**Kick-off: geared servo motor for parcel sorting**

A national postal operator is tendering for drives for its conveyors, parcel feeders and indexing tables. It wants one flange-mounted unit, with servo motor and reducer together. We plan for 2,000 a year. The tender includes a type test before the first delivery.

**Performance**
- 2 kW at a motor speed of 2,000 rpm, reduced 11:1, from the operator's 200 V three-phase amplifiers.
- Output torque 85 N m continuous and 282 N m peak. Belts jam and restart under load.
- Shaft load 3.2 kN radially at mid-length, or 2.7 kN axially.
- Backlash at the output no more than half a degree.
- Position must survive a power cut without homing. The amplifier has a 3.6 V backup cell.
- The shaft lies level and no load hangs on it, so nothing need be held with the power off.

**Fit**
- Machine wall: 140 mm bore and six M10 bolts on a 180 mm circle, none at the top. The flange may be 210 mm across.
- Shaft 38 h6, 55 mm long, tip 69 mm ahead of the wall, for a key 10 x 8, with an M8 thread in its end.
- At most 330 mm behind the wall, and nothing further than 145 mm from the shaft's axis, cable plugs excluded.
- Existing cables come from above and fit MS3102 receptacles 22-23 (power) and 20-29 (encoder).
- At most 40 kg, placed by hoist.

**Surroundings and upkeep**
- Air up to 40 °C, no forced cooling, paper dust and splashed water. The wall is steel, at least 500 x 500 x 20 mm.
- Depots stock standard parts, so output bearings and shaft seals must be catalogue sizes.

We machine, harden, grind, wind and assemble in house. Our suppliers cover gear cutting, sheet metal, plastics and rubber moulding, forging, iron and light-metal casting, extrusion, stamping, circuit boards and painting.

**Design reasoning**

**Eleven to one inside 145 mm**

The ratings fix the motor first. 2 kW at 2,000 rpm is 9.55 N m. Through 11:1 at an assumed 90% efficiency that gives 94.5 N m at 182 rpm, enough for the 85 N m asked. The 282 N m peak needs 282 / (11 x 0.9) = 28.5 N m from the motor.

A single spur pair is the simplest reducer. With a pinion of 17 teeth in module 2, the wheel is 374 mm across, and its rim lies far outside the 145 mm limit. One planetary stage fits, but at 11:1 the ring gear is ten times the sun. A 150 mm ring leaves a 15 mm sun, which passes every jam through three meshes of about 28.5 / 0.0075 / 3 = 1.3 kN. A second stage would allow a larger sun, at the price of more gears and length.

I choose a cycloidal stage: a disc of 11 lobes rolls inside 12 fixed pins and steps back one lobe per input turn. Several lobes share the load, and the contacts roll. One disc would push on its eccentric with at least 28.5 N m / 3 mm = 9.5 kN, all to one side. Two discs half a turn apart take 4.75 kN each and nearly cancel. What remains is a couple: 4.75 kN x 18 mm = 86 N m, or about 1.1 kN at each of the two bearings 78 mm apart that straddle them.

**One shaft for motor and eccentric**

A catalogue motor with a coupling would be easy to exchange. The coupling needs about 50 mm, though, and the unit as laid out already reaches 304 mm behind the wall, so it would come to 354 against the 330 allowed. The motor shaft therefore carries the eccentric itself. The trade-off is service: the motor comes off only with the gear case open.

That shaft runs in three bearings. The 6305 in the motor's front bracket locates it; the 6304 in the output shaft's flange and the 6204 at the rear float. Five H7/j6 registers line them up. That is finer than plain turning holds, so these diameters must be gauged.

**Lobes, pins and backlash**

Ring pins of 11 mm with 16 mm rollers stand on a 150 mm circle, and the throw is 3 mm. The discs are 12 mm thick. Each has eight 25 mm holes on a 93 mm circle, which leaves about 5 mm of metal both to the bore and to the lobe roots. Rollers on the output shaft's pins run in these holes and pass on only the slow turning.

At peak each disc carries 141 N m. Shared as a sine over eight pins, the worst output pin sees 4 x 141 / (8 x 0.0465) = 1.5 kN. The rear disc's middle is 24.6 mm from the flange face, so the 14 mm pin bends at about 137 MPa, or 411 with a notch factor of 3 for the press fit; hardened 100Cr6 carries some 600 in fatigue.

We can't grind a cycloid. The discs are forged rings with finish-milled lobes, hardened in a press quench; their faces, bore and roller holes are ground afterwards. Lobes made this way need 0.06 mm of relief. With pin and roller play that gives 0.18 mm at the flanks on a 33 mm arm and 0.09 mm at the output rollers on 46.5 mm: 7.4 mrad, or 25 arcmin. The eccentric bearing's 0.06 mm of play, as drawn, adds 1.8 mrad on the 33 mm arm. That makes 32 arcmin, over the half degree before any wear.

**What the output shaft leans on**

A 6308 and a 6013 stand 37.5 mm apart. With 3.2 kN at mid-shaft, the 6308 carries 3.2 x 94.5 / 37.5 = 8.1 kN. At a catalogue rating of about 41 kN that is some 12,000 hours of full load at 182 rpm. The shaft, forged 42CrMo4, bends at 29 MPa at that bearing.

A pull goes through the 6013 to a shoulder in the casing. A push goes through the seal collar and the 6308 to a circlip. The collar is shrunk on 0.04 mm tight: about 65 MPa over 15 mm of length at a friction of 0.1 holds some 12 kN, against 2.7 kN. A gap of 0.6 mm behind the shaft's flange keeps that push off the discs.

Casing, ring housing and adapter are sand-cast grey iron. The 40 kg limit leaves room for it, and iron keeps the pin seats and bearing bores at nearly the same growth as the steel in them. Five M10 through bolts and one stud clamp all three. At 20 kN each and a friction of 0.1 they hold about 1,090 N m, against the ring's 310. The stud is at the top, where the eyebolt's lug blocks a bolt head.

**A motor that runs hot**

The motor is 130 mm square, with twelve slots, ten poles and a 65 mm stack. At full heat 55 mm would give about 27.6 N m, or 273 at the output, and miss the peak. Teeth are needle-wound, so the slot mouth and the lane between coils are both 3 mm. Stamped 0.35 mm sheets suit 370,000 pieces a year. The frame is an aluminium extrusion, which gives the grooves and the scooped corners without milling. It is shrunk 0.1 mm onto the stack. Aluminium outgrows steel by 10 to 12 millionths per kelvin, so the grip is gone at 70 to 85 K of rise; a 4 x 4 key then carries the torque at about 7 MPa.

Gearing at 90% loses 200 W, and I estimate another 130 W in the motor. In 40 °C air the winding may reach 120 to 135 °C. This holds only with the flange on the steel wall, which takes about a third of the heat. Hence fluoroelastomer for the motor's seals, ETFE leads, 150 °C grease in both motor bearings, and a thermistor in the winding that stops the drive at 145 °C.

**Position and wiring**

An absolute code disc sits on the motor shaft's rear end, and a magnet beside it lets a turn counter run from the backup cell. No brake is needed. Both receptacles face up: power on a die-cast terminal box, encoder on the die-cast rear cover. A keyed plug in the terminal box parts the three phases, and the earth lead is the longest there, so it parts last. The motor's rubber gaskets lie in recesses, so screws clamp metal on metal and the rubber is squeezed by a fifth. No wire enters the reducer. Whatever passes the input seal drains from the adapter before it reaches the motor.

**Building it**

The motor is built first, complete with encoder and boxes. Adapter, ring housing with pins, rear disc, eccentric, spacer and front disc follow from the front. Timing marks set the discs half a turn apart. Eccentric and nose bearing go on warm, drawn by a spindle in the shaft's tapped nose so that no force passes through the 6305. The output group goes on last, into its rollers. Grease enters at one plug in the adapter's rim while air leaves by the other.

**Check against the brief**

- Ratio: met, 11:1 from eleven lobes.
- 2 kW at 2,000 rpm from 200 V: to be tested. I estimate 7.45 A at the rated torque, so 2,000 W / (1.73 x 7.45 A) = 155 V between phases, before losses.
- Continuous torque: 94.5 N m against 85, if efficiency holds at 90%; the heat run must confirm it.
- Peak torque: at full heat I estimate 27.6 x 65 / 55 = 32.6 N m at the motor, so 32.6 x 11 x 0.9 = 323 at the output against 282, to be tested at full heat. The operator must confirm that the amplifier's torque limit is set for 282. The output pins are sized for that; the lobes' contact pressure and the eccentric bearing's rating are still to be worked out.
- Shaft loads: met, each load taken by itself: 8.1 kN on the 6308, whose static rating is 24, and 2.7 kN on a collar that holds 12.
- Backlash: missed, 32 arcmin against 30 from nominal sizes. The eccentric bearing must be bought with under 0.04 mm of play, less an allowance for wear; to be measured.
- Position through a power cut: provided for; to be tested.
- Holding: none asked, none fitted.
- Wall, shaft and cable interfaces: met, with a 140 f8 spigot, six 11 mm holes on 180 mm, shaft 38 h6 x 55 with its tip at 69 mm, and receptacles 22-23 and 20-29. The operator must still give the pin assignment and encoder protocol.
- Room: met, 304 mm of 330 behind the wall and 128 mm of 145 from the axis, at the eyebolt.
- Mass: about 34 kg estimated against 40; to be weighed. An M8 eyebolt on the adapter, rated 80 kg, takes the hoist.
- 40 °C air: to be tested. The ring housing's temperature is the least certain. The motor passes 100 °C, so a guard or warning against burns must be added.
- Dust and splashes: to be tested. The joints are sealed, but the adapter's drain is open, so behind it only the 6305's own seals keep water out of the motor.
- Catalogue sizes: met, with 6308, 6013 and seals 65 x 90 x 13 and 32 x 52 x 10. The eccentric bearing is a special bought unit, and the phase plug still needs a supplier's part number.
- Volume: the processes suit 2,000 a year; cost has not been worked out.
- Type test: still to be made, before the first delivery.

design.py (build123d, millimetres) builds the pieces and their assembly, and ends with product, the parts list, where each made piece names the folder of its shop programs. Its other words: bodies: what moves as one, the first standing still; joins: how the copies of a body hold; joints: a tree, each at 0 in the pose drawn; couples: gears, screws, belts and cables; cables: drawn only; order: each copy with the way it comes from, and how far; show: about six seconds of the product at work; stands: false if it is held, hung or bolted down; mounted: what a wall, door or bench holds; in_place: wound, tied or threaded where it sits; carries: the load of its use; yearly: how many are made in a year; spec: the ratings, loads, sizes and flows of such a product; drives: what moves each axis; tools: tool points with their payload; tolerances: datums, sizes and fits that matter, by piece. Part 1 of 3:

FILE: design.py
"""Flange-mounted cycloidal servo gearmotor, 11:1, with a 2 kW motor of the 130 mm frame.

Every piece has its axis along z, which points to the rear; y is up. Names that begin with AT_ are
stations: millimetres along the axis behind the mounting face.
"""

import math

from build123d import *


# ---------------------------------------------------------------- output end
FLANGE_D, FLANGE_T = 210, 13
AXIS_HEIGHT = FLANGE_D / 2
MOUNT_HOLES, MOUNT_HOLE_D, MOUNT_CIRCLE = 6, 11, 180  # for M10
SPIGOT_D, SPIGOT_H = 139.93, 4  # 140 f8
BOSS_TOP_D, BOSS_ROOT_D, AT_BOSS = 105, 110, -10
WAIST_FRONT_D, WAIST_REAR_D, WAIST_R = 116, 142, 8
BOLT_FLANGE_D, AT_BOLT_FLANGE = 202, 66
SHAFT_D, AT_TIP, AT_COLLAR = 38, -69, -14  # 38 h6 x 55
KEYWAY_W, KEYWAY_DEPTH, KEYWAY_L, KEYWAY_ANGLE = 10, 5, 50, 30  # for a key ISO 773 10 x 8, which comes with the driven hub
TIP_THREAD, TIP_THREAD_L, TIP_HOLE_L = 8, 18, 23  # M8

# Bearings and seals: bore, outside, width
OUTER_BEARING, AT_OUTER_BEARING = (40, 90, 23), 4  # 6308
INNER_BEARING, AT_INNER_BEARING = (65, 100, 18), 44  # 6013
NOSE_BEARING, AT_NOSE_BEARING = (20, 52, 15), 65  # 6304
FRONT_BEARING, AT_FRONT_BEARING = (25, 62, 17), 142  # 6305
REAR_BEARING, AT_REAR_BEARING = (20, 47, 14), 247  # 6204
OUTPUT_SEAL = (65, 90, 13)
INPUT_SEAL, AT_INPUT_SEAL = (32, 52, 10), 116
SEAT_FIT, PRESS_FIT = 0.01, 0.04  # interference of inner rings (k5) and of pins
FRONT_SEAT_FIT = 0.015  # M7: the eccentric's load runs round the 6305's outer ring, which would creep in a sliding seat
HOUSING_PLAY = 0.02  # every other outer ring slides into an H7 seat, so no fitting force passes through balls
SPIGOT_PLAY = 0.02  # H7/j6 at all five registers, which line up the motor shaft's three bearings
PIN_PLAY, END_PLAY = 0.03, 0.2  # on the diameter of pins and rollers, and along the axis

# ---------------------------------------------------------------- cycloidal stage
RING_D, AT_RING, RING_W, GASKET_T = 204, 80, 36, 0.5
REGISTER_D, REGISTER_H = 165, 4  # the ring's two spigots
GASKET_BORE = REGISTER_D + 0.4
RING_BORE, RELIEF_D, RELIEF_W = 147, 167, 28
BOLTS, BOLT_D, BOLT_L, BOLT_CIRCLE, BOLT_HOLE_D, BOLT_TIP_R = 6, 10, 80, 182, 10.5, 2  # M10 through bolts
BOLT_WASHER, BOLT_SEAT_D, BOLT_SEAT_DEPTH = (10.5, 18, 1.6), 19, 1.5  # ISO 7092 M10 on a spot face
STUD_L, STUD_END_L, STUD_THREAD_L = 65, 12, 26  # DIN 939 M10 x 65 at the top, where the eyebolt's lug leaves a head no way in
RING_PINS, RING_PIN_CIRCLE, RING_PIN_HOLE, RING_ROLLER_D = 12, 150, 11, 16
LOBES = RATIO = RING_PINS - 1
ECCENTRICITY = 3
# With the relief and the play of pins and rollers the output has 25 arcmin of backlash
LOBE_RELIEF = 0.06  # the shop can't grind a cycloid, so the flank is finish-milled, less its growth in the press quench
MARK_D, MARK_R = 2, 65  # timing mark, on both faces of the one lobe that is in line with a hole
DISC_T, DISC_GAP, DISC_BORE = 12, 6, 58
OUTPUT_PINS, OUTPUT_PIN_CIRCLE, OUTPUT_PIN_HOLE, OUTPUT_PIN_L = 8, 93, 14, 47
DISC_HOLE_D = 25
OUTPUT_ROLLER_BORE = OUTPUT_PIN_HOLE + PRESS_FIT + PIN_PLAY
OUTPUT_ROLLER_D = DISC_HOLE_D - 2 * ECCENTRICITY - 2 * PIN_PLAY
CARRIER_D, CARRIER_T, CARRIER_ROOM = 118, 18, 124
CARRIER_PLAY = 0.6  # ahead of the front disc, so that a push on the output shaft ends at the casing's circlip and leaves the discs free
SPACER_D, SPACER_BORE = 133, 116
CAM_BORE, CAM_W, CAM_TRACK, CAM_RIB, CAM_ROLLERS = 22, 32, 42, 47, 16
CAM_KEY, CAM_KEY_L, CAM_KEY_DEPTH = 6, 25, 3.5  # ISO 773 6 x 6

STACK_W = 2 * DISC_T + DISC_GAP
AT_FRONT_DISC = AT_RING + (RING_W - STACK_W) / 2
AT_REAR_DISC = AT_FRONT_DISC + DISC_T + DISC_GAP
AT_CAM = AT_RING + (RING_W - CAM_W) / 2
AT_SLEEVE = AT_CAM + CAM_W
AT_CARRIER_FACE = AT_FRONT_DISC - CARRIER_PLAY
AT_CARRIER = AT_CARRIER_FACE - CARRIER_T
AT_CASING_END = AT_RING - GASKET_T
AT_ADAPTER = AT_RING + RING_W + GASKET_T
RECESS_DEPTH = REGISTER_H - GASKET_T + 2 * END_PLAY
RING_PIN_L = RING_W + 2 * REGISTER_H
RING_ROLLER_L = RELIEF_W - 2 * END_PLAY

# ---------------------------------------------------------------- adapter and what stands on the housing
ADAPTER_T, AT_MOTOR = 15, 157  # motor face
AT_BOLT_SEAT = AT_ADAPTER + ADAPTER_T - BOLT_SEAT_DEPTH
LAND_D, LAND_BORE = 138, 66  # thrust face for the rear disc and the output rollers
NECK_D, WELL_D, WELL_FLOOR, CAST_DRAFT = 164, 104, ADAPTER_T, 2
LUG_W, LUG_TOP, AT_EYEBOLT, EYEBOLT_TURN = 24, 95, 149, 25
EYE_D, EYE_WIRE, EYE_HEIGHT, EYE_COLLAR, EYE_THREAD, EYE_THREAD_L = 26.3, 6.3, 17, 16, 8, 15  # JIS B 1168 M8
PLUG_D, PLUG_L, PLUG_PITCH, AT_PLUG = 9.73, 10, 0.907, 124.5  # R 1/8
PLUG_ANGLES, PLUGS_OUT = (111, 73), (3.5, 0.5)  # grease goes in at the first port; air and old grease leave by the second
GREASE_WAY_D, GREASE_WAY_R = 5, 72
DRAIN_D, DRAIN_ANGLE, AT_DRAIN = 5, 270, 149  # what passes the input seal leaves the well here, ahead of the motor
PLATE_L, PLATE_W, PLATE_T, PLATE_R, PLATE_ANGLE, AT_PLATE = 40, 25, 0.5, 1, 113.5, 99.5
RIVET_D, RIVET_L, RIVET_HEAD_D, RIVET_HEAD_H, RIVET_PITCH = 2, 5, 3.7, 1.3, 33  # ISO 8746 2 x 5

# ---------------------------------------------------------------- motor
MOTOR_W, SCOOP_AT, SCOOP_R, MOTOR_EDGE_R, REAR_EDGE_R = 130, 43, 10, 2, 1.5
GROOVE_W, GROOVE_DEPTH, GROOVE_R, SIDE_GROOVES, TOP_GROOVES = 2, 1.5, 0.8, (20.7, 26), (26, 32, 38)
MOTOR_SPIGOT_D, MOTOR_SPIGOT_H, MOTOR_CIRCLE, MOTOR_CORNER_D = 110, 3.5, 145, 162  # 130 mm servo face
BRACKET_T, EAR_T, HUB_D, AT_HUB = 11, 6, 80, 135
FRAME_L, LIP_T, FRAME_SPIGOT_H, FRAME_REAR_BORE = 87, 5, 4, 112
TIE_X, TIE_Y, TIE_HOLE_D = 56, 34, 5.5
STATOR_D, STATOR_BORE, SLOTS, SLOT_FLOOR_D = 116, 71, 12, 105
# The frame is shrunk onto the stack at 150 C. The grip fades at 85 K of rise, so a key behind a tooth carries the torque as well.
SHRINK_FIT = 0.1
STATOR_KEY, STATOR_KEY_L, STATOR_KEY_DEPTH, STATOR_KEY_ANGLE, KEYWAY_PLAY = 4, 50, 2.5, 285, 0.02  # ISO 773 4 x 4
TOOTH_W, SHOE_T, SLOT_MOUTH = 10, 2.5, 3  # the winding needle's lane is as wide as the mouth, over the slot's whole depth
STACK_L, LAMINATION_T, AT_STATOR = 65, 0.35, 173
END_TURN, LEAD_RING_W, LEAD_RING_D, LEAD_RING_BORE = 7, 4, 100, 88
SENSOR_W, SENSOR_L, SENSOR_R = 3, 12, 41  # thermistor in the lane of the top slot
SENSOR_HOLE_D, SENSOR_GROMMET_BORE = 7, 4  # its leads' way through the rear bracket
POLES, CORE_D, CORE_BORE, MAGNET_T, MAGNET_ARC, BAND_T = 10, 61, 32, 4, 32, 0.3
REAR_HUB_D, REAR_BOSS_D, REAR_BOSS_H, WAVE_GAP = 60, 72, 7, 2
LABEL_L, LABEL_W, LABEL_T, AT_LABEL = 40, 24, 0.2, 199

AT_FRAME = AT_MOTOR + BRACKET_T
AT_REAR_BRACKET = AT_FRAME + FRAME_L
AT_MOTOR_END = AT_REAR_BRACKET + LIP_T
AT_REAR_BOSS = AT_MOTOR_END + REAR_BOSS_H
LAMINATIONS = int(STACK_L / LAMINATION_T)
AT_STATOR_END = AT_STATOR + STACK_L

# ---------------------------------------------------------------- terminal box, encoder and receptacles
POWER_SHELL = (34.9, 41.3, 31.8, 31)  # MS3102 size 22: barrel, flange, hole pitch, rear body
SIGNAL_SHELL = (31.8, 38.1, 29.4, 28)  # MS3102 size 20
SHELL_FLANGE_T, SHELL_BARREL_L, SHELL_REAR_L, CUP_L, INSERT_H, PIN_H = 3.2, 18.5, 6, 4, 5, 19.5
AT_POWER, AT_SIGNAL = 233, 282
# Gaskets and O-rings lie in recesses, so the screws clamp metal to metal and the rubber is squeezed by a fifth.
RUBBER_T, RUBBER_SET, STOP_W, RUBBER_PLAY = 1.5, 1.2, 1, 0.2  # free, fitted, the metal rim round a gasket, play in the recess
POWER_RING, SIGNAL_RING = 33, 30  # bores of the receptacles' O-rings
BOX_W, BOX_L, BOX_H, BOX_SHIFT, BOX_R = 44, 48, 20.5, 2, 4
COVER_WALL, BOX_WALL, DIE_DRAFT, BOX_BOSS_D = 2.5, 3.5, 1.5, 8.4
LEAD_SLOT_L, LEAD_SLOT_W, AT_LEAD_SLOT, AT_EARTH, EARTH_X = 18, 9, 244, 215.5, -6
COUPLER_W, COUPLER_T, COUPLER_HALF, COUPLER_PITCH, AT_COUPLER = 12, 5.2, 10, 3.5, 227  # plug and socket of the three phases
NOSE_W, NOSE_T, NOSE_L = 10.4, 3.6, 5  # the part of that plug which enters the socket
LEAD_D, SIGNAL_LEAD_D, LEAD_BEND_R = 1.8, 1, 5.5
GROMMET_WALL, GROMMET_L, GROMMET_RIM = 1.5, 9.5, 1
COVER_D, COVER_L, TOWER_W, TOWER_TOP, TOWER_ROOF = 78, 44, 42, 56, 3.5
RIB_W, RIB_DEPTH = 7, 8  # inside the tower, for the receptacle's screws
COVER_FLANGE_W, COVER_FLANGE_T, COVER_FLANGE_R, COVER_SCREW_PITCH = 84, 4, 8, 68
STUB_D, AT_STUB, AT_SHAFT_END = 10, 265, 275
FLAT_W, FLAT_DEPTH, AT_FLAT, SET_SCREW_L = 4, 0.5, 270.5, 3
HUB_L, HUB_BODY_D, HUB_FLANGE_D = 11.5, 16, 24
CODE_DISC = (12, 26, 1)
TURN_MAGNET_T = 2  # in the hub's bore, for the turn counter
BOARD_D, BOARD_HOLE_D, BOARD_T, BOARD_CIRCLE, BOARD_SCREW_HOLE, PILLAR_L = 66, 10, 1.6, 58, 3.2, 12
SOCKET_Y, SOCKET_WAYS, SOCKET_PITCH, SOCKET_H, PLUG_H = 20, 5, 2, 5.6, 8  # Harwin Datamate L-Tek
SOCKET_W, SOCKET_END, MOUTH_W, MOUTH_END, MOUTH_KEY, MOUTH_FLOOR = 4, 3.05, 3, 1.75, 0.75, 1.5  # its body and mouth, whose ends lie so far past the last pins
SENSOR_SOCKET_X, SENSOR_WAYS = 13, 2

AT_BOARD = AT_REAR_BOSS + PILLAR_L
POWER_SEAT = MOTOR_W / 2 + BOX_H

PITCH = {3: 0.5, 4: 0.7, 5: 0.8, 8: 1.25, 10: 1.5}
CLEARANCE_HOLE = {3: 3.4, 4: 4.5, 5: 5.5, 8: 9}
LOCK_WASHER = {3: (3.1, 5.6, 1), 4: (4.1, 7, 1.2), 5: (5.1, 8.8, 1.6), 8: (8.1, 12.7, 2), 10: (10.2, 18.1, 2.2)}  # DIN 7980; M10 is DIN 127
BOX_HOLE_L, COVER_HOLE_L, SIGNAL_HOLE_L = 7, 7, 5.5  # blind, so that no thread passes a seal
UP = (Align.CENTER, Align.CENTER, Align.MIN)
DOWN = (Align.CENTER, Align.CENTER, Align.MAX)


# ---------------------------------------------------------------- patterns and sections
def polar(radius, angle):
    return radius * math.cos(math.radians(angle)), radius * math.sin(math.radians(angle))


def on_circle(diameter, count, first=0):
    return [polar(diameter / 2, first + 360 * k / count) for k in range(count)]


def corners(x, y):
    return [(x, y), (-x, y), (-x, -y), (x, -y)]


def taper(height, angle):
    """What a diameter gains over a height with that draft."""
    return 2 * height * math.tan(math.radians(angle))


MOUNT_SPOTS = on_circle(MOUNT_CIRCLE, MOUNT_HOLES)
BOLT_SPOTS = on_circle(BOLT_CIRCLE, BOLTS, 90)
STUD_SPOT, *HEAD_SPOTS = BOLT_SPOTS
RING_PIN_SPOTS = on_circle(RING_PIN_CIRCLE, RING_PINS, 90)
OUTPUT_PIN_SPOTS = on_circle(OUTPUT_PIN_CIRCLE, OUTPUT_PINS)
CARRIER_SPOTS = on_circle(OUTPUT_PIN_CIRCLE, OUTPUT_PINS, -KEYWAY_ANGLE)
GREASE_WAY_SPOTS = [polar(GREASE_WAY_R, angle) for angle in PLUG_ANGLES]
MOTOR_SCREW_SPOTS = on_circle(MOTOR_CIRCLE, 4, 45)
TIE_SPOTS = corners(TIE_X, TIE_Y)
COVER_SCREW_SPOTS = corners(COVER_SCREW_PITCH / 2, COVER_SCREW_PITCH / 2)
PILLAR_SPOTS = on_circle(BOARD_CIRCLE, 3, 270)
POWER_SCREW_SPOTS = corners(POWER_SHELL[2] / 2, POWER_SHELL[2] / 2)
SIGNAL_SCREW_SPOTS = corners(SIGNAL_SHELL[2] / 2, SIGNAL_SHELL[2] / 2)
POWER_PIN_SPOTS = [(0, 0), *on_circle(19, 7, 90)]  # insert 22-23
SIGNAL_PIN_SPOTS = [(0, 0), *on_circle(9.6, 5, 90), *on_circle(19, 11, 90)]  # insert 20-29
RIVET_ANGLES = [PLATE_ANGLE + side * math.degrees(RIVET_PITCH / RING_D) for side in (-1, 1)]


def bevel(size):
    return "bevel", size


def radius(size):
    return "radius", size


def measured_from(datum, points):
    return [(d, z - datum, *corner) for d, z, *corner in points]


def corner_points(points, k):
    """Corner k of a closed outline: its point, both ends of its bevel, or start, middle and end of its radius."""
    before, here, after = (Vector(*points[i % len(points)][:2]) for i in (k - 1, k, k + 1))
    if len(points[k]) == 2:
        return [here]
    kind, size = points[k][2]
    back, ahead = (before - here).normalized(), (after - here).normalized()
    if kind == "bevel":
        return [here + back * size, here + ahead * size]
    half = math.radians(back.get_angle(ahead)) / 2
    leg = size / math.tan(half)
    return [here + back * leg, here + (back + ahead).normalized() * (size / math.sin(half) - size), here + ahead * leg]


def outline(points, plane=Plane.XY):
    """A sketch through (x, y) corners, each sharp, bevelled or rounded."""
    ends = [corner_points(points, k) for k in range(len(points))]
    with BuildSketch(plane) as sketch:
        with BuildLine():
            for corner, following in zip(ends, ends[1:] + ends[:1]):
                if len(corner) == 2:
                    Line(*corner)
                if len(corner) == 3:
                    ThreePointArc(*corner)
                if (corner[-1] - following[0]).length > 1e-6:
                    Line(corner[-1], following[0])
        make_face()
    return sketch.sketch


def half_section(profile):
    """The sketch of a turned piece, from (diameter, z) corners."""
    return outline([(d / 2, z, *corner) for d, z, *corner in profile], Plane.XZ)


def bush(bore, outside, length, edge=0.3):
    return [(bore, 0, bevel(edge)), (outside, 0, bevel(edge)), (outside, length, bevel(edge)), (bore, length, bevel(edge))]


def pin(diameter, length, edge=0.5):
    return [(0, 0), (diameter, 0, bevel(edge)), (diameter, length, bevel(edge)), (0, length)]


def radial(angle, distance, z):
    """A plane whose normal points away from the axis; its y runs to the rear."""
    return Plane(origin=(*polar(distance, angle), z), x_dir=(*polar(1, angle + 90), 0), z_dir=(*polar(1, angle), 0))


# ---------------------------------------------------------------- reducer
AT_OUTER_SHOULDER = AT_OUTER_BEARING + OUTER_BEARING[2]
AT_INNER_SHOULDER = AT_INNER_BEARING + INNER_BEARING[2]
OUTER_SEAT_D, INNER_SEAT_D, NOSE_SEAT_D = (size[1] + HOUSING_PLAY for size in (OUTER_BEARING, INNER_BEARING, NOSE_BEARING))
# A pull on the output shaft goes through the 6013 to the casing's shoulder; a push through the shrunk collar and the 6308 to the circlip.
CASING_CLIP = (93.5, 3.15, 3)  # DIN 472 90 x 3: groove diameter, groove width, thickness
CASING = [
    (OUTER_SEAT_D, AT_BOSS, bevel(0.7)),
    (BOSS_TOP_D, AT_BOSS, radius(1.5)),
    (BOSS_ROOT_D, -SPIGOT_H, radius(1)),
    (SPIGOT_D, -SPIGOT_H, bevel(1)),
    (SPIGOT_D, 0),
    (FLANGE_D, 0, bevel(1)),
    (FLANGE_D, FLANGE_T, bevel(1)),
    (WAIST_FRONT_D, FLANGE_T, radius(WAIST_R)),
    (WAIST_REAR_D, AT_BOLT_FLANGE, radius(WAIST_R)),
    (BOLT_FLANGE_D, AT_BOLT_FLANGE, bevel(0.5)),
    (BOLT_FLANGE_D, AT_CASING_END, bevel(1)),
    (REGISTER_D, AT_CASING_END, bevel(0.5)),
    (REGISTER_D, AT_CASING_END - RECESS_DEPTH),
    (CARRIER_ROOM, AT_CASING_END - RECESS_DEPTH, bevel(1)),
    (CARRIER_ROOM, AT_INNER_SHOULDER, radius(1)),
    (INNER_SEAT_D, AT_INNER_SHOULDER, bevel(0.7)),
    (INNER_SEAT_D, AT_INNER_BEARING),
    (OUTER_SEAT_D, AT_INNER_BEARING, bevel(0.5)),
    (OUTER_SEAT_D, AT_OUTER_SHOULDER + CASING_CLIP[1]),
    (CASING_CLIP[0], AT_OUTER_SHOULDER + CASING_CLIP[1]),
    (CASING_CLIP[0], AT_OUTER_SHOULDER),
    (OUTER_SEAT_D, AT_OUTER_SHOULDER),
]


def make_output_casing():
    with BuildPart() as part:
        revolve(half_section(CASING), Axis.Z)
        with Locations(*MOUNT_SPOTS):
            Cylinder(MOUNT_HOLE_D / 2, FLANGE_T, align=UP, mode=Mode.SUBTRACT)
        with Locations(Plane.XY.offset(AT_BOLT_FLANGE)), Locations(*BOLT_SPOTS):
            Cylinder(BOLT_HOLE_D / 2, AT_CASING_END - AT_BOLT_FLANGE, align=UP, mode=Mode.SUBTRACT)
    return part.part


RELIEF_START = (RING_W - RELIEF_W) / 2
RING = [
    (RING_BORE, -REGISTER_H),
    (REGISTER_D - SPIGOT_PLAY, -REGISTER_H, bevel(0.6)),
    (REGISTER_D - SPIGOT_PLAY, 0),
    (RING_D, 0, bevel(1)),
    (RING_D, RING_W, bevel(0.3)),
    (REGISTER_D - SPIGOT_PLAY, RING_W),
    (REGISTER_D - SPIGOT_PLAY, RING_W + REGISTER_H, bevel(0.6)),
    (RING_BORE, RING_W + REGISTER_H),
    (RING_BORE, RELIEF_START + RELIEF_W),
    (RELIEF_D, RELIEF_START + RELIEF_W),
    (RELIEF_D, RELIEF_START),
    (RING_BORE, RELIEF_START),
]


def make_ring_housing():
    with BuildPart() as part:
        revolve(half_section(RING), Axis.Z)
        with Locations(*RING_PIN_SPOTS):
            Hole(RING_PIN_HOLE / 2)
        with Locations(*BOLT_SPOTS):
            Hole(BOLT_HOLE_D / 2)
        with Locations(*[radial(angle, RING_D / 2, AT_PLATE - AT_RING) for angle in RIVET_ANGLES]):
            Hole(RIVET_D / 2, RIVET_L + 1)
    return part.part


ADAPTER_L = AT_MOTOR - AT_ADAPTER
LAND_FACE = AT_REAR_DISC + DISC_T + END_PLAY - AT_ADAPTER
SEAL_FACE = AT_INPUT_SEAL - AT_ADAPTER
SEAL_LIP_BORE, MOTOR_RECESS = 44, MOTOR_SPIGOT_H + 1.5
STUD_HOLE_L, MOTOR_HOLE_L, EYE_HOLE_L, PLUG_HOLE_L = 17, 17, 20, 13
ADAPTER = [
    (INPUT_SEAL[1], SEAL_FACE, bevel(0.7)),
    (LAND_BORE, SEAL_FACE),
    (LAND_BORE, LAND_FACE, bevel(0.5)),
    (LAND_D, LAND_FACE, bevel(0.5)),
    (LAND_D, RECESS_DEPTH),
    (REGISTER_D, RECESS_DEPTH),
    (REGISTER_D, 0, bevel(0.5)),
    (RING_D, 0, bevel(0.3)),
    (RING_D, ADAPTER_T),
    (NECK_D + taper(ADAPTER_L - ADAPTER_T, CAST_DRAFT), ADAPTER_T, radius(3)),
    (NECK_D, ADAPTER_L),
    (MOTOR_SPIGOT_D, ADAPTER_L, bevel(0.5)),
    (MOTOR_SPIGOT_D, ADAPTER_L - MOTOR_RECESS),
    (WELL_D, ADAPTER_L - MOTOR_RECESS),
    (WELL_D - taper(ADAPTER_L - MOTOR_RECESS - WELL_FLOOR, CAST_DRAFT), WELL_FLOOR, radius(4)),
    (SEAL_LIP_BORE, WELL_FLOOR),
    (SEAL_LIP_BORE, SEAL_FACE + INPUT_SEAL[2]),
    (INPUT_SEAL[1], SEAL_FACE + INPUT_SEAL[2]),
]


def make_lug(height):
    """The eyebolt's lug, which stands on the adapter's rear face with a fillet round its foot."""
    top = LUG_TOP + 3
    foot = outline([(-LUG_W / 2, MOTOR_CIRCLE / 2), (LUG_W / 2, MOTOR_CIRCLE / 2), (LUG_W / 2, top, radius(3)), (-LUG_W / 2, top, radius(3))], Plane.XY.offset(ADAPTER_T))
    with BuildPart() as lug:
        extrude(foot, height, dir=(0, 0, 1), taper=CAST_DRAFT)
        with Locations((0, MOTOR_CIRCLE / 2, ADAPTER_T)):
            Box(2 * LUG_W, 2 * (top + 3 - MOTOR_CIRCLE / 2), 1, align=DOWN)
        fillet([e for e in lug.edges().filter_by_position(Axis.Z, ADAPTER_T, ADAPTER_T) if MOTOR_CIRCLE / 2 + 1 < e.center().Y < top + 1 and abs(e.center().X) < LUG_W / 2 + 1], 2.5)
        split(bisect_by=Plane.XY.offset(ADAPTER_T))
    return lug.part


def make_motor_adapter():
    with BuildPart() as part:
        revolve(half_section(ADAPTER), Axis.Z)
        add(make_lug(ADAPTER_L - ADAPTER_T))
        with Locations(radial(90, LUG_TOP, AT_EYEBOLT - AT_ADAPTER)):
            Cylinder(EYE_COLLAR / 2 + 2, 5, align=UP, mode=Mode.SUBTRACT)
            Cylinder(EYE_THREAD / 2, EYE_HOLE_L, align=DOWN, mode=Mode.SUBTRACT)
        with Locations(STUD_SPOT):
            Cylinder(BOLT_D / 2, STUD_HOLE_L, align=UP, mode=Mode.SUBTRACT)
        with Locations(Plane.XY.offset(ADAPTER_L)), Locations(*HEAD_SPOTS):
            CounterBoreHole(BOLT_HOLE_D / 2, BOLT_SEAT_D / 2, AT_MOTOR - AT_BOLT_SEAT)
        with Locations(Plane.XY.offset(ADAPTER_L)), Locations(*MOTOR_SCREW_SPOTS):
            Hole(8 / 2, MOTOR_HOLE_L)
        with Locations(*[radial(angle, RING_D / 2, AT_PLUG - AT_ADAPTER) for angle in PLUG_ANGLES]):
            Hole(PLUG_D / 2, PLUG_HOLE_L)
            Hole(GREASE_WAY_D / 2, RING_D / 2 - GREASE_WAY_R)
        with Locations(*GREASE_WAY_SPOTS):
            Cylinder(GREASE_WAY_D / 2, AT_PLUG - AT_ADAPTER + GREASE_WAY_D / 2, align=UP, mode=Mode.SUBTRACT)
        with Locations(radial(DRAIN_ANGLE, RING_D / 2, AT_DRAIN - AT_ADAPTER)):
            Hole(DRAIN_D / 2, (RING_D - SEAL_LIP_BORE) / 2)
    return part.part


def make_housing_gasket():
    with BuildPart() as part:
        with BuildSketch():
            Circle(BOLT_FLANGE_D / 2)
            Circle(GASKET_BORE / 2, mode=Mode.SUBTRACT)
            with Locations(*BOLT_SPOTS):
                Circle(BOLT_HOLE_D / 2, mode=Mode.SUBTRACT)
        extrude(amount=GASKET_T)
    return part.part


SHAFT_BODY_D, SHAFT_SHOULDER_D, CAM_ROOM_D, NOSE_ROOM_D, AT_NOSE_ROOM = 50, 73, 66, 44, 60
NOSE_PLAY = 1  # the nose bearing floats in its seat; the 6305 alone locates the motor shaft
OUTPUT_SHAFT = measured_from(AT_TIP, [
    (0, AT_TIP),
    (SHAFT_D, AT_TIP, bevel(1)),
    (SHAFT_D, AT_COLLAR),
    (OUTER_BEARING[0] + SEAT_FIT, AT_COLLAR + 2),
    (OUTER_BEARING[0] + SEAT_FIT, AT_OUTER_SHOULDER, radius(0.8)),
    (SHAFT_BODY_D, AT_OUTER_SHOULDER, bevel(0.5)),
    (SHAFT_BODY_D, AT_INNER_BEARING, radius(4)),
    (INNER_BEARING[0] + SEAT_FIT, AT_INNER_BEARING, bevel(1)),
    (INNER_BEARING[0] + SEAT_FIT, AT_INNER_SHOULDER, radius(0.8)),
    (SHAFT_SHOULDER_D, AT_INNER_SHOULDER),
    (SHAFT_SHOULDER_D, AT_CARRIER, radius(1.5)),
    (CARRIER_D, AT_CARRIER, bevel(1)),
    (CARRIER_D, AT_CARRIER_FACE, bevel(1)),
    (CAM_ROOM_D, AT_CARRIER_FACE, bevel(0.5)),
    (CAM_ROOM_D, AT_NOSE_BEARING + NOSE_BEARING[2]),
    (NOSE_SEAT_D, AT_NOSE_BEARING + NOSE_BEARING[2], bevel(0.7)),
    (NOSE_SEAT_D, AT_NOSE_BEARING - NOSE_PLAY),
    (NOSE_ROOM_D, AT_NOSE_BEARING - NOSE_PLAY),
    (NOSE_ROOM_D, AT_NOSE_ROOM, radius(2)),
    (0, AT_NOSE_ROOM),
])


def make_output_shaft():
    with BuildPart() as part:
        revolve(half_section(OUTPUT_SHAFT), Axis.Z)
        with Locations(Plane.XY.offset(AT_CARRIER - AT_TIP)), Locations(*CARRIER_SPOTS):
            Cylinder(OUTPUT_PIN_HOLE / 2, CARRIER_T, align=UP, mode=Mode.SUBTRACT)
        Cylinder(TIP_THREAD / 2, TIP_HOLE_L, align=UP, mode=Mode.SUBTRACT)
        with BuildSketch(radial(0, SHAFT_D / 2, 0)):
            SlotOverall(2 * KEYWAY_L, KEYWAY_W, rotation=90)
        extrude(amount=-KEYWAY_DEPTH, mode=Mode.SUBTRACT)
    return part.part


COLLAR = bush(OUTER_BEARING[0] - 0.03, OUTPUT_SEAL[0], AT_OUTER_BEARING - AT_COLLAR, 0.8)
SLEEVE = bush(FRONT_BEARING[0] - 0.01, INPUT_SEAL[0], AT_FRONT_BEARING - AT_SLEEVE, 0.6)
NOSE_SPACER = bush(NOSE_BEARING[0] + 0.1, 28, AT_CAM - AT_NOSE_BEARING - NOSE_BEARING[2], 0.2)
DISC_SPACER = bush(SPACER_BORE, SPACER_D, DISC_GAP - END_PLAY, 0.5)
RING_PIN = pin(RING_PIN_HOLE - PIN_PLAY, RING_PIN_L)
RING_ROLLER = bush(RING_PIN_HOLE, RING_ROLLER_D, RING_ROLLER_L)
OUTPUT_PIN = pin(OUTPUT_PIN_HOLE + PRESS_FIT, OUTPUT_PIN_L, 0.8)
OUTPUT_ROLLER = bush(OUTPUT_ROLLER_BORE, OUTPUT_ROLLER_D, STACK_W - 2 * END_PLAY)


def turned(profile):
    with BuildPart() as part:
        revolve(half_section(profile), Axis.Z)
    return part.part


def make_seal_collar():
    return turned(COLLAR)


def make_seal_sleeve():
    return turned(SLEEVE)


def make_nose_spacer():
    return turned(NOSE_SPACER)


def make_disc_spacer():
    return turned(DISC_SPACER)


def make_ring_pin():
    return turned(RING_PIN)


def make_ring_roller():
    return turned(RING_ROLLER)


def make_output_pin():
    return turned(OUTPUT_PIN)


def make_output_roller():
    return turned(OUTPUT_ROLLER)


def lobe_point(angle):
    """The disc's flank: one roller radius and the relief inside the path of a ring pin's centre."""
    centre = Vector(*polar(RING_PIN_CIRCLE / 2, angle)) - Vector(*polar(ECCENTRICITY, RING_PINS * angle))
    normal = Vector(*polar(RING_PIN_CIRCLE / 2, angle)) - Vector(*polar(ECCENTRICITY * RING_PINS, RING_PINS * angle))
    return centre - normal.normalized() * (RING_ROLLER_D / 2 + LOBE_RELIEF)


DISC_BLANK = bush(DISC_BORE, RING_PIN_CIRCLE - RING_ROLLER_D + 2 * ECCENTRICITY + 1, DISC_T, 0.4)


def make_cycloid_disc():
    """The two discs go in with their timing marks half a turn apart."""
    steps = 24 * LOBES
    with BuildPart() as part:
        revolve(half_section(DISC_BLANK), Axis.Z)
        with BuildSketch():
            with BuildLine():
                Spline([lobe_point(360 * k / steps) for k in range(steps)], periodic=True)
            make_face()
        extrude(amount=DISC_T, mode=Mode.INTERSECT)
        with Locations(*OUTPUT_PIN_SPOTS):
            Hole(DISC_HOLE_D / 2)
        with Locations(Pos(-MARK_R, 0, 0), Pos(-MARK_R, 0, DISC_T) * Rot(180, 0, 0)):
            Cone(MARK_D / 2, 0, MARK_D / 2, align=UP, mode=Mode.SUBTRACT)
    return part.part


def make_nameplate():
    with BuildPart() as part:
        with BuildSketch(Plane.XZ):
            with Locations(((RING_D + PLATE_T) / 2, 0)):
                Rectangle(PLATE_T, PLATE_W)
        revolve(axis=Axis.Z, revolution_arc=math.degrees(2 * PLATE_L / RING_D))
        with Locations(*[radial(math.degrees((PLATE_L + side * RIVET_PITCH) / RING_D), RING_D / 2, 0) for side in (-1, 1)]):
            Hole(RIVET_D / 2 + 0.1, 2 * PLATE_T)
        fillet([e for e in part.edges().filter_by(GeomType.LINE) if e.length < 2 * PLATE_T and abs(e.center().Z) > PLATE_W / 2 - PLATE_T], PLATE_R)
    return part.part


# ---------------------------------------------------------------- motor
def motor_corners(top_grooves=(), side_grooves=()):
    """The motor's outline: a square with a scoop for a screw head at each corner, and its grooves."""
    half, floor, edge = MOTOR_W / 2, MOTOR_W / 2 - GROOVE_DEPTH, GROOVE_W / 2
    root = radius(GROOVE_R)
    quarter = [p for y in side_grooves for p in ((half, y - edge), (floor, y - edge, root), (floor, y + edge, root), (half, y + edge))]
    quarter += [(half, SCOOP_AT, radius(MOTOR_EDGE_R)), (SCOOP_AT, SCOOP_AT, radius(SCOOP_R)), (SCOOP_AT, half, radius(MOTOR_EDGE_R))]
    quarter += [p for x in top_grooves[::-1] for p in ((x + edge, half), (x + edge, floor, root), (x - edge, floor, root), (x - edge, half))]
    upper = quarter + [(-x, y, *corner) for x, y, *corner in quarter[::-1]]
    return upper + [(-x, -y, *corner) for x, y, *corner in upper]


def ear_corners():
    """The front bracket's flange: the square with its corners cut off."""
    return [(x, y, bevel(MOTOR_W - MOTOR_CORNER_D / math.sqrt(2))) for x, y in corners(MOTOR_W / 2, MOTOR_W / 2)]


BRACKET_CLIP = (65, 2.15, 2)  # DIN 472 62 x 2
BRACKET_BORE, SPIGOT_BORE = 54, 110
FRONT_SEAT_D = FRONT_BEARING[1] - FRONT_SEAT_FIT
FRONT_BRACKET = measured_from(AT_MOTOR, [
    (FRONT_SEAT_D, AT_HUB, bevel(0.7)),
    (HUB_D, AT_HUB, bevel(0.5)),
    (HUB_D, AT_MOTOR - MOTOR_SPIGOT_H, radius(3)),
    (MOTOR_SPIGOT_D - SPIGOT_PLAY, AT_MOTOR - MOTOR_SPIGOT_H, bevel(0.6)),
    (MOTOR_SPIGOT_D - SPIGOT_PLAY, AT_MOTOR),
    (MOTOR_W * 1.4, AT_MOTOR),
    (MOTOR_W * 1.4, AT_FRAME),
    (STATOR_D - SPIGOT_PLAY, AT_FRAME),
    (STATOR_D - SPIGOT_PLAY, AT_FRAME + FRAME_SPIGOT_H, bevel(0.6)),
    (SPIGOT_BORE, AT_FRAME + FRAME_SPIGOT_H),
    (SPIGOT_BORE, AT_FRAME - FRAME_SPIGOT_H, radius(1)),
    (BRACKET_BORE, AT_FRAME - FRAME_SPIGOT_H),
    (BRACKET_BORE, AT_FRONT_BEARING + FRONT_BEARING[2]),
    (FRONT_SEAT_D, AT_FRONT_BEARING + FRONT_BEARING[2]),
    (FRONT_SEAT_D, AT_FRONT_BEARING),
    (BRACKET_CLIP[0], AT_FRONT_BEARING),
    (BRACKET_CLIP[0], AT_FRONT_BEARING - BRACKET_CLIP[1]),
    (FRONT_SEAT_D, AT_FRONT_BEARING - BRACKET_CLIP[1]),
])


def make_front_bracket():
    with BuildPart() as part:
        revolve(half_section(FRONT_BRACKET), Axis.Z)
        extrude(outline(ear_corners()), MOTOR_W, both=True, mode=Mode.INTERSECT)
        with BuildSketch(Plane.XY.offset(EAR_T)):
            Circle(MOTOR_W)
            add(outline(motor_corners()), mode=Mode.SUBTRACT)
        extrude(amount=BRACKET_T - EAR_T, mode=Mode.SUBTRACT)
        with Locations(*MOTOR_SCREW_SPOTS):
            Hole(CLEARANCE_HOLE[8] / 2)
        with Locations(*TIE_SPOTS):
            Hole(5 / 2)
    return part.part


FRAME_BORE = [
    (0, 0),
    (STATOR_D + 1, 0),
    (STATOR_D, 0.5),
    (STATOR_D, AT_STATOR_END - AT_FRAME),
    (FRAME_REAR_BORE, AT_STATOR_END - AT_FRAME),
    (FRAME_REAR_BORE, FRAME_L - 0.5),
    (FRAME_REAR_BORE + 1, FRAME_L),
    (0, FRAME_L),
]
FRAME_HOLE_L = 13
KEY_SEAT_R = STATOR_D / 2 - STATOR_KEY_DEPTH
KEYWAY_TOP = KEY_SEAT_R + STATOR_KEY + 0.3


def make_motor_frame():
    with BuildPart() as part:
        extrude(outline(motor_corners(TOP_GROOVES, SIDE_GROOVES)), FRAME_L, dir=(0, 0, 1))
        revolve(half_section(FRAME_BORE), Axis.Z, mode=Mode.SUBTRACT)
        with Locations(*TIE_SPOTS):
            Hole(TIE_HOLE_D / 2)
        with Locations(radial(90, MOTOR_W / 2, AT_POWER - AT_FRAME)), Locations(*POWER_SCREW_SPOTS):
            Hole(3 / 2, BOX_HOLE_L)
        with Locations(radial(STATOR_KEY_ANGLE, KEYWAY_TOP, FRAME_L / 2)):
            Box(STATOR_KEY + KEYWAY_PLAY, FRAME_L, 2 * STATOR_KEY, align=DOWN, mode=Mode.SUBTRACT)
        with Locations(radial(90, MOTOR_W / 2, AT_EARTH - AT_FRAME)), Locations((EARTH_X, 0)):
            Hole(4 / 2, FRAME_HOLE_L)
        with BuildSketch(radial(90, MOTOR_W / 2, AT_LEAD_SLOT - AT_FRAME)):
            SlotOverall(LEAD_SLOT_L, LEAD_SLOT_W)
        extrude(amount=-FRAME_HOLE_L, mode=Mode.SUBTRACT)
    return part.part


AT_WAVE_SEAT = AT_REAR_BEARING + REAR_BEARING[2] + WAVE_GAP
REAR_SEAT_D, SHAFT_NECK_D, PILLAR_HOLE_L = REAR_BEARING[1] + HOUSING_PLAY, 17, 9  # 47 H7, a sliding seat
CORD_D, CORD_GROOVE_D, CORD_GROOVE_W, AT_CORD = 1.5, 49.4, 2, 256  # an O-ring keeps the floating bearing from creeping
REAR_BRACKET = measured_from(AT_REAR_BRACKET, [
    (REAR_SEAT_D, AT_REAR_BEARING - 1, bevel(0.7)),
    (REAR_HUB_D, AT_REAR_BEARING - 1, bevel(0.5)),
    (REAR_HUB_D, AT_REAR_BRACKET - FRAME_SPIGOT_H, radius(2)),
    (FRAME_REAR_BORE - SPIGOT_PLAY, AT_REAR_BRACKET - FRAME_SPIGOT_H, bevel(0.6)),
    (FRAME_REAR_BORE - SPIGOT_PLAY, AT_REAR_BRACKET),
    (MOTOR_W * 1.4, AT_REAR_BRACKET),
    (MOTOR_W * 1.4, AT_MOTOR_END),
    (REAR_BOSS_D, AT_MOTOR_END),
    (REAR_BOSS_D, AT_REAR_BOSS, bevel(1)),
    (SHAFT_NECK_D + 1, AT_REAR_BOSS),
    (SHAFT_NECK_D + 1, AT_WAVE_SEAT),
    (REAR_SEAT_D, AT_WAVE_SEAT),
    (REAR_SEAT_D, AT_CORD + CORD_GROOVE_W / 2),
    (CORD_GROOVE_D, AT_CORD + CORD_GROOVE_W / 2),
    (CORD_GROOVE_D, AT_CORD - CORD_GROOVE_W / 2),
    (REAR_SEAT_D, AT_CORD - CORD_GROOVE_W / 2),
])


def make_rear_bracket():
    with BuildPart() as part:
        revolve(half_section(REAR_BRACKET), Axis.Z)
        extrude(outline(motor_corners()), MOTOR_W, both=True, mode=Mode.INTERSECT)
        fillet(part.faces().filter_by(Plane.XY).filter_by_position(Axis.Z, LIP_T, LIP_T)[0].outer_wire().edges(), REAR_EDGE_R)
        with BuildSketch():
            with Locations((MOTOR_W / 2, 0), (-MOTOR_W / 2, 0)), Locations(*[(0, side * y) for y in SIDE_GROOVES for side in (-1, 1)]):
                RectangleRounded(2 * GROOVE_DEPTH, GROOVE_W, GROOVE_R)
        extrude(amount=LIP_T, mode=Mode.SUBTRACT)
        with Locations((0, SENSOR_R)):
            Hole(SENSOR_HOLE_D / 2)
        with Locations(*TIE_SPOTS):
            Hole(TIE_HOLE_D / 2)
        with Locations(Plane.XY.offset(LIP_T)), Locations(*COVER_SCREW_SPOTS):
            Hole(4 / 2, COVER_HOLE_L)
        with Locations(Plane.XY.offset(LIP_T + REAR_BOSS_H)), Locations(*PILLAR_SPOTS):
            Hole(3 / 2, PILLAR_HOLE_L)
    return part.part


NOSE_GROOVE_D, NOSE_GROOVE_W, NOSE_CLIP_T, AT_NOSE = 19, 1.3, 1.2, 61.5  # DIN 471 20 x 1.2
CORE_SHOULDER_D, REAR_SHOULDER_D = 38, 26
DRAW_THREAD, DRAW_THREAD_L, DRAW_HOLE_L, DRAW_SINK_D = 8, 16, 20, 10  # tapped centre for the spindle that draws on eccentric and nose bearing
MOTOR_SHAFT = measured_from(AT_NOSE, [
    (0, AT_NOSE),
    (NOSE_BEARING[0] + SEAT_FIT, AT_NOSE, bevel(0.6)),
    (NOSE_BEARING[0] + SEAT_FIT, AT_NOSE_BEARING - NOSE_GROOVE_W),
    (NOSE_GROOVE_D, AT_NOSE_BEARING - NOSE_GROOVE_W),
    (NOSE_GROOVE_D, AT_NOSE_BEARING),
    (NOSE_BEARING[0] + SEAT_FIT, AT_NOSE_BEARING),
    (NOSE_BEARING[0] + SEAT_FIT, AT_CAM),
    (CAM_BORE + SEAT_FIT, AT_CAM + 1.5),
    (CAM_BORE + SEAT_FIT, AT_SLEEVE),
    (FRONT_BEARING[0] + SEAT_FIT, AT_SLEEVE + 2),
    (FRONT_BEARING[0] + SEAT_FIT, AT_FRONT_BEARING + FRONT_BEARING[2]),
    (CORE_BORE - 1, AT_FRONT_BEARING + FRONT_BEARING[2]),
    (CORE_BORE - 1, AT_STATOR - 2),
    (CORE_BORE + PRESS_FIT, AT_STATOR),
    (CORE_BORE + PRESS_FIT, AT_STATOR_END),
    (CORE_SHOULDER_D, AT_STATOR_END, bevel(0.5)),
    (CORE_SHOULDER_D, AT_STATOR_END + 4, bevel(0.5)),
    (REAR_SHOULDER_D, AT_STATOR_END + 4, radius(1)),
    (REAR_SHOULDER_D, AT_REAR_BEARING),
    (REAR_BEARING[0] + SEAT_FIT, AT_REAR_BEARING),
    (REAR_BEARING[0] + SEAT_FIT, AT_REAR_BEARING + REAR_BEARING[2], bevel(0.6)),
    (SHAFT_NECK_D, AT_REAR_BEARING + REAR_BEARING[2]),
    (SHAFT_NECK_D, AT_STUB, bevel(0.5)),
    (STUB_D - 0.02, AT_STUB),
    (STUB_D - 0.02, AT_SHAFT_END, bevel(0.5)),
    (0, AT_SHAFT_END),
])


def make_motor_shaft():
    with BuildPart() as part:
        revolve(half_section(MOTOR_SHAFT), Axis.Z)
        with Locations(-Plane.XY):
            CounterSinkHole(DRAW_THREAD / 2, DRAW_SINK_D / 2, DRAW_HOLE_L, 60)
        with BuildSketch(radial(0, CAM_BORE / 2 - CAM_KEY_DEPTH, AT_CAM + CAM_W / 2 - AT_NOSE)):
            SlotOverall(CAM_KEY_L, CAM_KEY, rotation=90)
        extrude(amount=CAM_KEY, mode=Mode.SUBTRACT)
        with BuildSketch(radial(0, STUB_D / 2 - FLAT_DEPTH, AT_FLAT - AT_NOSE)):
            Rectangle(STUB_D, FLAT_W)
        extrude(amount=FLAT_DEPTH, mode=Mode.SUBTRACT)
    return part.part


ROTOR_CORE = bush(CORE_BORE, CORE_D, STACK_L, 0.6)


def make_rotor_core():
    return turned(ROTOR_CORE)


def slot_corners():
    """One stator slot on the x axis, from its mouth round to its mouth."""
    half_pitch = 180 / SLOTS
    along, across = Vector(*polar(1, half_pitch)), Vector(*polar(1, half_pitch - 90))
    shoe, root = (along * math.sqrt(r * r - TOOTH_W**2 / 4) + across * TOOTH_W / 2 for r in (STATOR_BORE / 2 + SHOE_T, SLOT_FLOOR_D / 2))
    side = [(STATOR_BORE / 2 - 1, SLOT_MOUTH / 2), (STATOR_BORE / 2 + SHOE_T - 1, SLOT_MOUTH / 2, radius(0.4)), (shoe.X, shoe.Y, radius(0.4)), (root.X, root.Y, radius(0.5))]
    return [(x, -y, *corner) for x, y, *corner in side] + [(SLOT_FLOOR_D / 2 + 0.5, 0, radius(20))] + side[::-1]


def notch_corners():
    """The key's notch in the lamination's rim."""
    along, across = Vector(*polar(1, STATOR_KEY_ANGLE)), Vector(*polar(STATOR_KEY / 2, STATOR_KEY_ANGLE + 90))
    spots = [along * r + across * side for r, side in ((KEY_SEAT_R, -1), (KEYWAY_TOP, -1), (KEYWAY_TOP, 1), (KEY_SEAT_R, 1))]
    return [(spot.X, spot.Y, radius(0.25)) for spot in spots]


def make_stator_lamination():
    slot = outline(slot_corners())
    with BuildPart() as part:
        with BuildSketch():
            Circle((STATOR_D + SHRINK_FIT) / 2)
            add(outline(notch_corners()), mode=Mode.SUBTRACT)
            Circle(STATOR_BORE / 2, mode=Mode.SUBTRACT)
            with PolarLocations(0, SLOTS):
                add(slot, mode=Mode.SUBTRACT)
        extrude(amount=LAMINATION_T)
    return part.part


def make_motor_label():
    with BuildPart() as part:
        with BuildSketch():
            RectangleRounded(LABEL_W, LABEL_L, 1)
        extrude(amount=LABEL_T)
    return part.part


# ---------------------------------------------------------------- terminal box and encoder
BOX_BOSS_AT = POWER_SHELL[2] / 2 - BOX_BOSS_D / 2


def ring_recess(bore):
    """The diameter of the recess for a receptacle's O-ring."""
    return bore + 2 * RUBBER_T + RUBBER_PLAY

def box_room_corners():
    """Inside of the terminal box at its foot, round the four screw bosses."""
    x, y, boss = BOX_W / 2 - BOX_WALL, BOX_L / 2 - BOX_WALL, BOX_BOSS_AT
    right = [(boss, -y - BOX_SHIFT, radius(1.5)), (boss, -boss, radius(3)), (x, -boss, radius(1.5)), (x, boss, radius(1.5)), (boss, boss, radius(3)), (boss, y - BOX_SHIFT, radius(1.5))]
    return right + [(-x, y, corner) for x, y, corner in right[::-1]]


def box_corners(inset=0):
    return [(x, y - BOX_SHIFT, radius(BOX_R - inset)) for x, y in corners(BOX_W / 2 - inset, BOX_L / 2 - inset)]


def box_window_corners():
    return [(x, y - BOX_SHIFT, radius(2)) for x, y in corners(BOX_BOSS_AT, BOX_L / 2 - BOX_WALL)]


def box_core():
    """The room inside the terminal box, the gasket's recess and the four screw holes, which the die's core leaves."""
    with BuildPart() as core:
        extrude(outline(box_room_corners()), BOX_H - BOX_WALL, dir=(0, 0, 1), taper=DIE_DRAFT)
        fillet(core.faces().sort_by(Axis.Z)[-1].edges(), 0.8)
        extrude(outline(box_corners(STOP_W)), RUBBER_SET, dir=(0, 0, 1), taper=3)
        with Locations(*POWER_SCREW_SPOTS):
            Cone((CLEARANCE_HOLE[3] + taper(BOX_H, DIE_DRAFT)) / 2, CLEARANCE_HOLE[3] / 2, BOX_H, align=UP)
    return core.part


def make_terminal_box():
    with BuildPart() as part:
        extrude(outline(box_corners()), BOX_H, dir=(0, 0, 1), taper=DIE_DRAFT)
        fillet(part.faces().sort_by(Axis.Z)[-1].edges(), 1)
        add(box_core(), mode=Mode.SUBTRACT)
        for diameter, depth in ((POWER_SHELL[3] + 1.2, BOX_WALL), (ring_recess(POWER_RING), RUBBER_SET)):
            with BuildSketch(Plane.XY.offset(BOX_H)):
                Circle(diameter / 2)
            extrude(amount=-depth, taper=3, mode=Mode.SUBTRACT)
    return part.part


def make_box_gasket():
    with BuildPart() as part:
        extrude(outline(box_corners(STOP_W + RUBBER_PLAY)), RUBBER_T, dir=(0, 0, 1))
        extrude(outline(box_window_corners()), RUBBER_T, dir=(0, 0, 1), mode=Mode.SUBTRACT)
        with Locations(*POWER_SCREW_SPOTS):
            Hole(CLEARANCE_HOLE[3] / 2)
    return part.part


def keyhole(diameter, width, top, corner):
    """The encoder cover's section: a drum with the receptacle's tower on it."""
    with BuildSketch() as sketch:
        Circle(diameter / 2)
        Rectangle(width, top, align=(Align.CENTER, Align.MIN))
        fillet([v for v in sketch.vertices() if v.Y > 1], corner)
    return sketch.sketch


def cover_flange_corners(top):
    half, tower = COVER_FLANGE_W / 2, TOWER_W / 2 + 2
    right = [(half, -half, radius(COVER_FLANGE_R)), (half, half, radius(COVER_FLANGE_R)), (tower, half, radius(3)), (tower, top, radius(3))]
    return right + [(-x, y, corner) for x, y, corner in right[::-1]]


def cover_room():
    return keyhole(COVER_D - 2 * COVER_WALL, TOWER_W - 2 * COVER_WALL, TOWER_TOP - TOWER_ROOF, 2.5)


def cover_seal(inset):
    """The outline of the gasket, or of its recess in the cover's flange."""
    return keyhole(COVER_FLANGE_W - 2 * inset, TOWER_W + 4 - 2 * inset, TOWER_TOP - inset, 3)


def cover_core():
    """The room inside the cover, round the tower's two ribs, and the gasket's recess."""
    wall, under, roof = TOWER_W / 2 - COVER_WALL, TOWER_TOP - RIB_DEPTH, TOWER_TOP - TOWER_ROOF
    right = [(wall, 0), (wall, under, radius(2.5)), (wall - RIB_W, under, radius(1.5)), (wall - RIB_W, roof, radius(2.5))]
    tower = outline(right + [(-x, y, *corner) for x, y, *corner in right[::-1]])
    with BuildPart() as core:
        with BuildSketch() as room:
            Circle(COVER_D / 2 - COVER_WALL)
            add(tower)
            fillet([v for v in room.vertices() if 1 < v.Y < COVER_D / 2], 2.5)
        extrude(amount=COVER_L - COVER_WALL, taper=DIE_DRAFT)
        fillet(core.faces().sort_by(Axis.Z)[-1].edges(), 0.8)
        extrude(cover_seal(STOP_W), RUBBER_SET, taper=3)
    return core.part


def make_cover_casting():
    with BuildPart() as part:
        extrude(keyhole(COVER_D, TOWER_W, TOWER_TOP + 1.5, 3), COVER_L, taper=DIE_DRAFT)
        fillet(part.faces().sort_by(Axis.Z)[-1].edges(), 1.2)
        extrude(outline(cover_flange_corners(TOWER_TOP + 3)), COVER_FLANGE_T, dir=(0, 0, 1), taper=DIE_DRAFT)
        flange_top = part.faces().filter_by(Plane.XY).filter_by_position(Axis.Z, COVER_FLANGE_T, COVER_FLANGE_T)[0]
        fillet(flange_top.inner_wires()[0].edges(), 0.8)
        add(cover_core(), mode=Mode.SUBTRACT)
    return part.part


def make_encoder_cover():
    with BuildPart() as part:
        add(make_cover_casting())
        with Locations(radial(90, TOWER_TOP, AT_SIGNAL - AT_MOTOR_END)):
            Box(COVER_FLANGE_W, 2 * COVER_L, TOWER_ROOF, align=UP, mode=Mode.SUBTRACT)
            CounterBoreHole(SIGNAL_SHELL[3] / 2 + 0.5, ring_recess(SIGNAL_RING) / 2, RUBBER_SET, RIB_DEPTH + 2)
            with Locations(*SIGNAL_SCREW_SPOTS):
                Hole(3 / 2, SIGNAL_HOLE_L)
        with Locations(*COVER_SCREW_SPOTS):
            Hole(CLEARANCE_HOLE[4] / 2)
    return part.part


def make_cover_gasket():
    with BuildPart() as part:
        extrude(cover_seal(STOP_W + RUBBER_PLAY), RUBBER_T)
        extrude(cover_room(), RUBBER_T, mode=Mode.SUBTRACT)
    return part.part


ENCODER_HUB = [
    (STUB_D, 0, bevel(0.3)),
    (HUB_BODY_D, 0, bevel(0.5)),
    (HUB_BODY_D, HUB_L - CODE_DISC[2] - 2),
    (HUB_FLANGE_D, HUB_L - CODE_DISC[2] - 2),
    (HUB_FLANGE_D, HUB_L - CODE_DISC[2]),
    (CODE_DISC[0] - 0.1, HUB_L - CODE_DISC[2]),
    (CODE_DISC[0] - 0.1, HUB_L, bevel(0.3)),
    (STUB_D, HUB_L),
]


def make_encoder_hub():
    with BuildPart() as part:
        revolve(half_section(ENCODER_HUB), Axis.Z)
        with Locations(radial(0, HUB_BODY_D / 2, AT_FLAT - AT_STUB)):
            Hole(3 / 2, HUB_BODY_D / 2)
    return part.part


def make_encoder_board():
    with BuildPart() as part:
        Cylinder(BOARD_D / 2, BOARD_T, align=UP)
        Hole(BOARD_HOLE_D / 2)
        with Locations(*PILLAR_SPOTS):
            Hole(BOARD_SCREW_HOLE / 2)
    return part.part


# ---------------------------------------------------------------- bought parts
def races(size):
    """A ball bearing's pitch diameter, ball diameter and the diameters of its two lands."""
    bore, outside, _ = size
    pitch, ball = (bore + outside) / 2, 0.3 * (outside - bore)
    return pitch, ball, pitch - 0.6 * ball, pitch + 0.6 * ball


def make_inner_ring(size, balls):
    """The inner ring with the balls and their cage."""
    pitch, ball, land, _ = races(size)
    with BuildPart() as part:
        revolve(half_section(bush(size[0], land, size[2], 0.6)), Axis.Z)
        with Locations((0, 0, size[2] / 2)):
            Torus(pitch / 2, ball / 2 - 0.3, mode=Mode.SUBTRACT)
            with PolarLocations(pitch / 2, balls, 10):
                Sphere(ball / 2)
        with BuildSketch(Plane.XY.offset(size[2] / 2)):
            Circle(pitch / 2 + ball / 6)
            Circle(pitch / 2 - ball / 6, mode=Mode.SUBTRACT)
        extrude(amount=0.6, both=True)
    return part.part


def make_outer_ring(size, shields=False):
    pitch, ball, inner_land, land = races(size)
    with BuildPart() as part:
        revolve(half_section(bush(land, size[1], size[2], 0.6)), Axis.Z)
        with Locations((0, 0, size[2] / 2)):
            Torus(pitch / 2, ball / 2 + 0.02, mode=Mode.SUBTRACT)
        for z in (0.7, size[2] - 1.2) if shields else ():
            with BuildSketch(Plane.XY.offset(z)):
                Circle(land / 2 + 0.5)
                Circle(inner_land / 2 + 0.3, mode=Mode.SUBTRACT)
            extrude(amount=0.5)
    return part.part


def make_lip_seal(size, marks=0):
    """A spring-loaded shaft seal with a dust lip; its air side is at z = 0."""
    shaft, outside, width = size[0], size[1] + HOUSING_PLAY, size[2]
    section = [
        (outside, 0, bevel(0.6)), (outside, width, bevel(0.6)), (outside - 4, width), (outside - 4, 3), (shaft + 7, 3), (shaft + 7, width - 2),
        (shaft + 2, width - 2), (shaft - 0.3, width - 3.5), (shaft - 0.3, width - 4), (shaft + 3, 4), (shaft, 1.5), (shaft, 0.8), (shaft + 6, 1.2), (shaft + 8, 0),
    ]
    with BuildPart() as part:
        revolve(half_section(section), Axis.Z)
        if marks:
            with PolarLocations(outside / 2 - 5, marks):
                Box(3, 1.2, 0.6, align=UP, mode=Mode.SUBTRACT)
    return part.part


CAM_ROW_W = DISC_T - 1
CAM_ROW_START = AT_FRONT_DISC - AT_CAM + 0.5


def make_eccentric_cam():
    """Two ribbed tracks half a turn apart, with one keyway."""
    with BuildPart() as part:
        for side, start, row in ((1, 0, CAM_ROW_START), (-1, CAM_W / 2, CAM_W - CAM_ROW_START - CAM_ROW_W)):
            with Locations((0, side * ECCENTRICITY, start)):
                Cylinder(CAM_RIB / 2, CAM_W / 2, align=UP)
            with BuildSketch(Plane.XY.offset(row - 0.05)), Locations((0, side * ECCENTRICITY)):
                Circle(CAM_RIB / 2 + 1)
                Circle(CAM_TRACK / 2, mode=Mode.SUBTRACT)
            extrude(amount=CAM_ROW_W + 0.1, mode=Mode.SUBTRACT)
        Hole(CAM_BORE / 2)
        Box(CAM_BORE / 2 + 2.8, CAM_KEY, CAM_W, align=(Align.MIN, Align.CENTER, Align.MIN), mode=Mode.SUBTRACT)
    return part.part


def make_eccentric_rollers():
    pitch, roller = (DISC_BORE + CAM_TRACK) / 2, (DISC_BORE - CAM_TRACK) / 2 - 0.03
    with BuildPart() as part:
        revolve(half_section(bush(pitch - 2, pitch + 3, CAM_ROW_W)), Axis.Z)
        with PolarLocations(pitch / 2, CAM_ROLLERS):
            Cylinder(roller / 2, CAM_ROW_W, align=UP)
    return part.part


def make_cam_key():
    with BuildPart() as part:
        with BuildSketch():
            SlotOverall(CAM_KEY_L, CAM_KEY, rotation=90)
        extrude(amount=CAM_KEY)
    return part.part


def make_stator_key():
    with BuildPart() as part:
        with BuildSketch():
            SlotOverall(STATOR_KEY_L, STATOR_KEY, rotation=90)
        extrude(amount=STATOR_KEY)
        chamfer(part.faces().sort_by(Axis.Z)[0].edges(), 0.25)
    return part.part
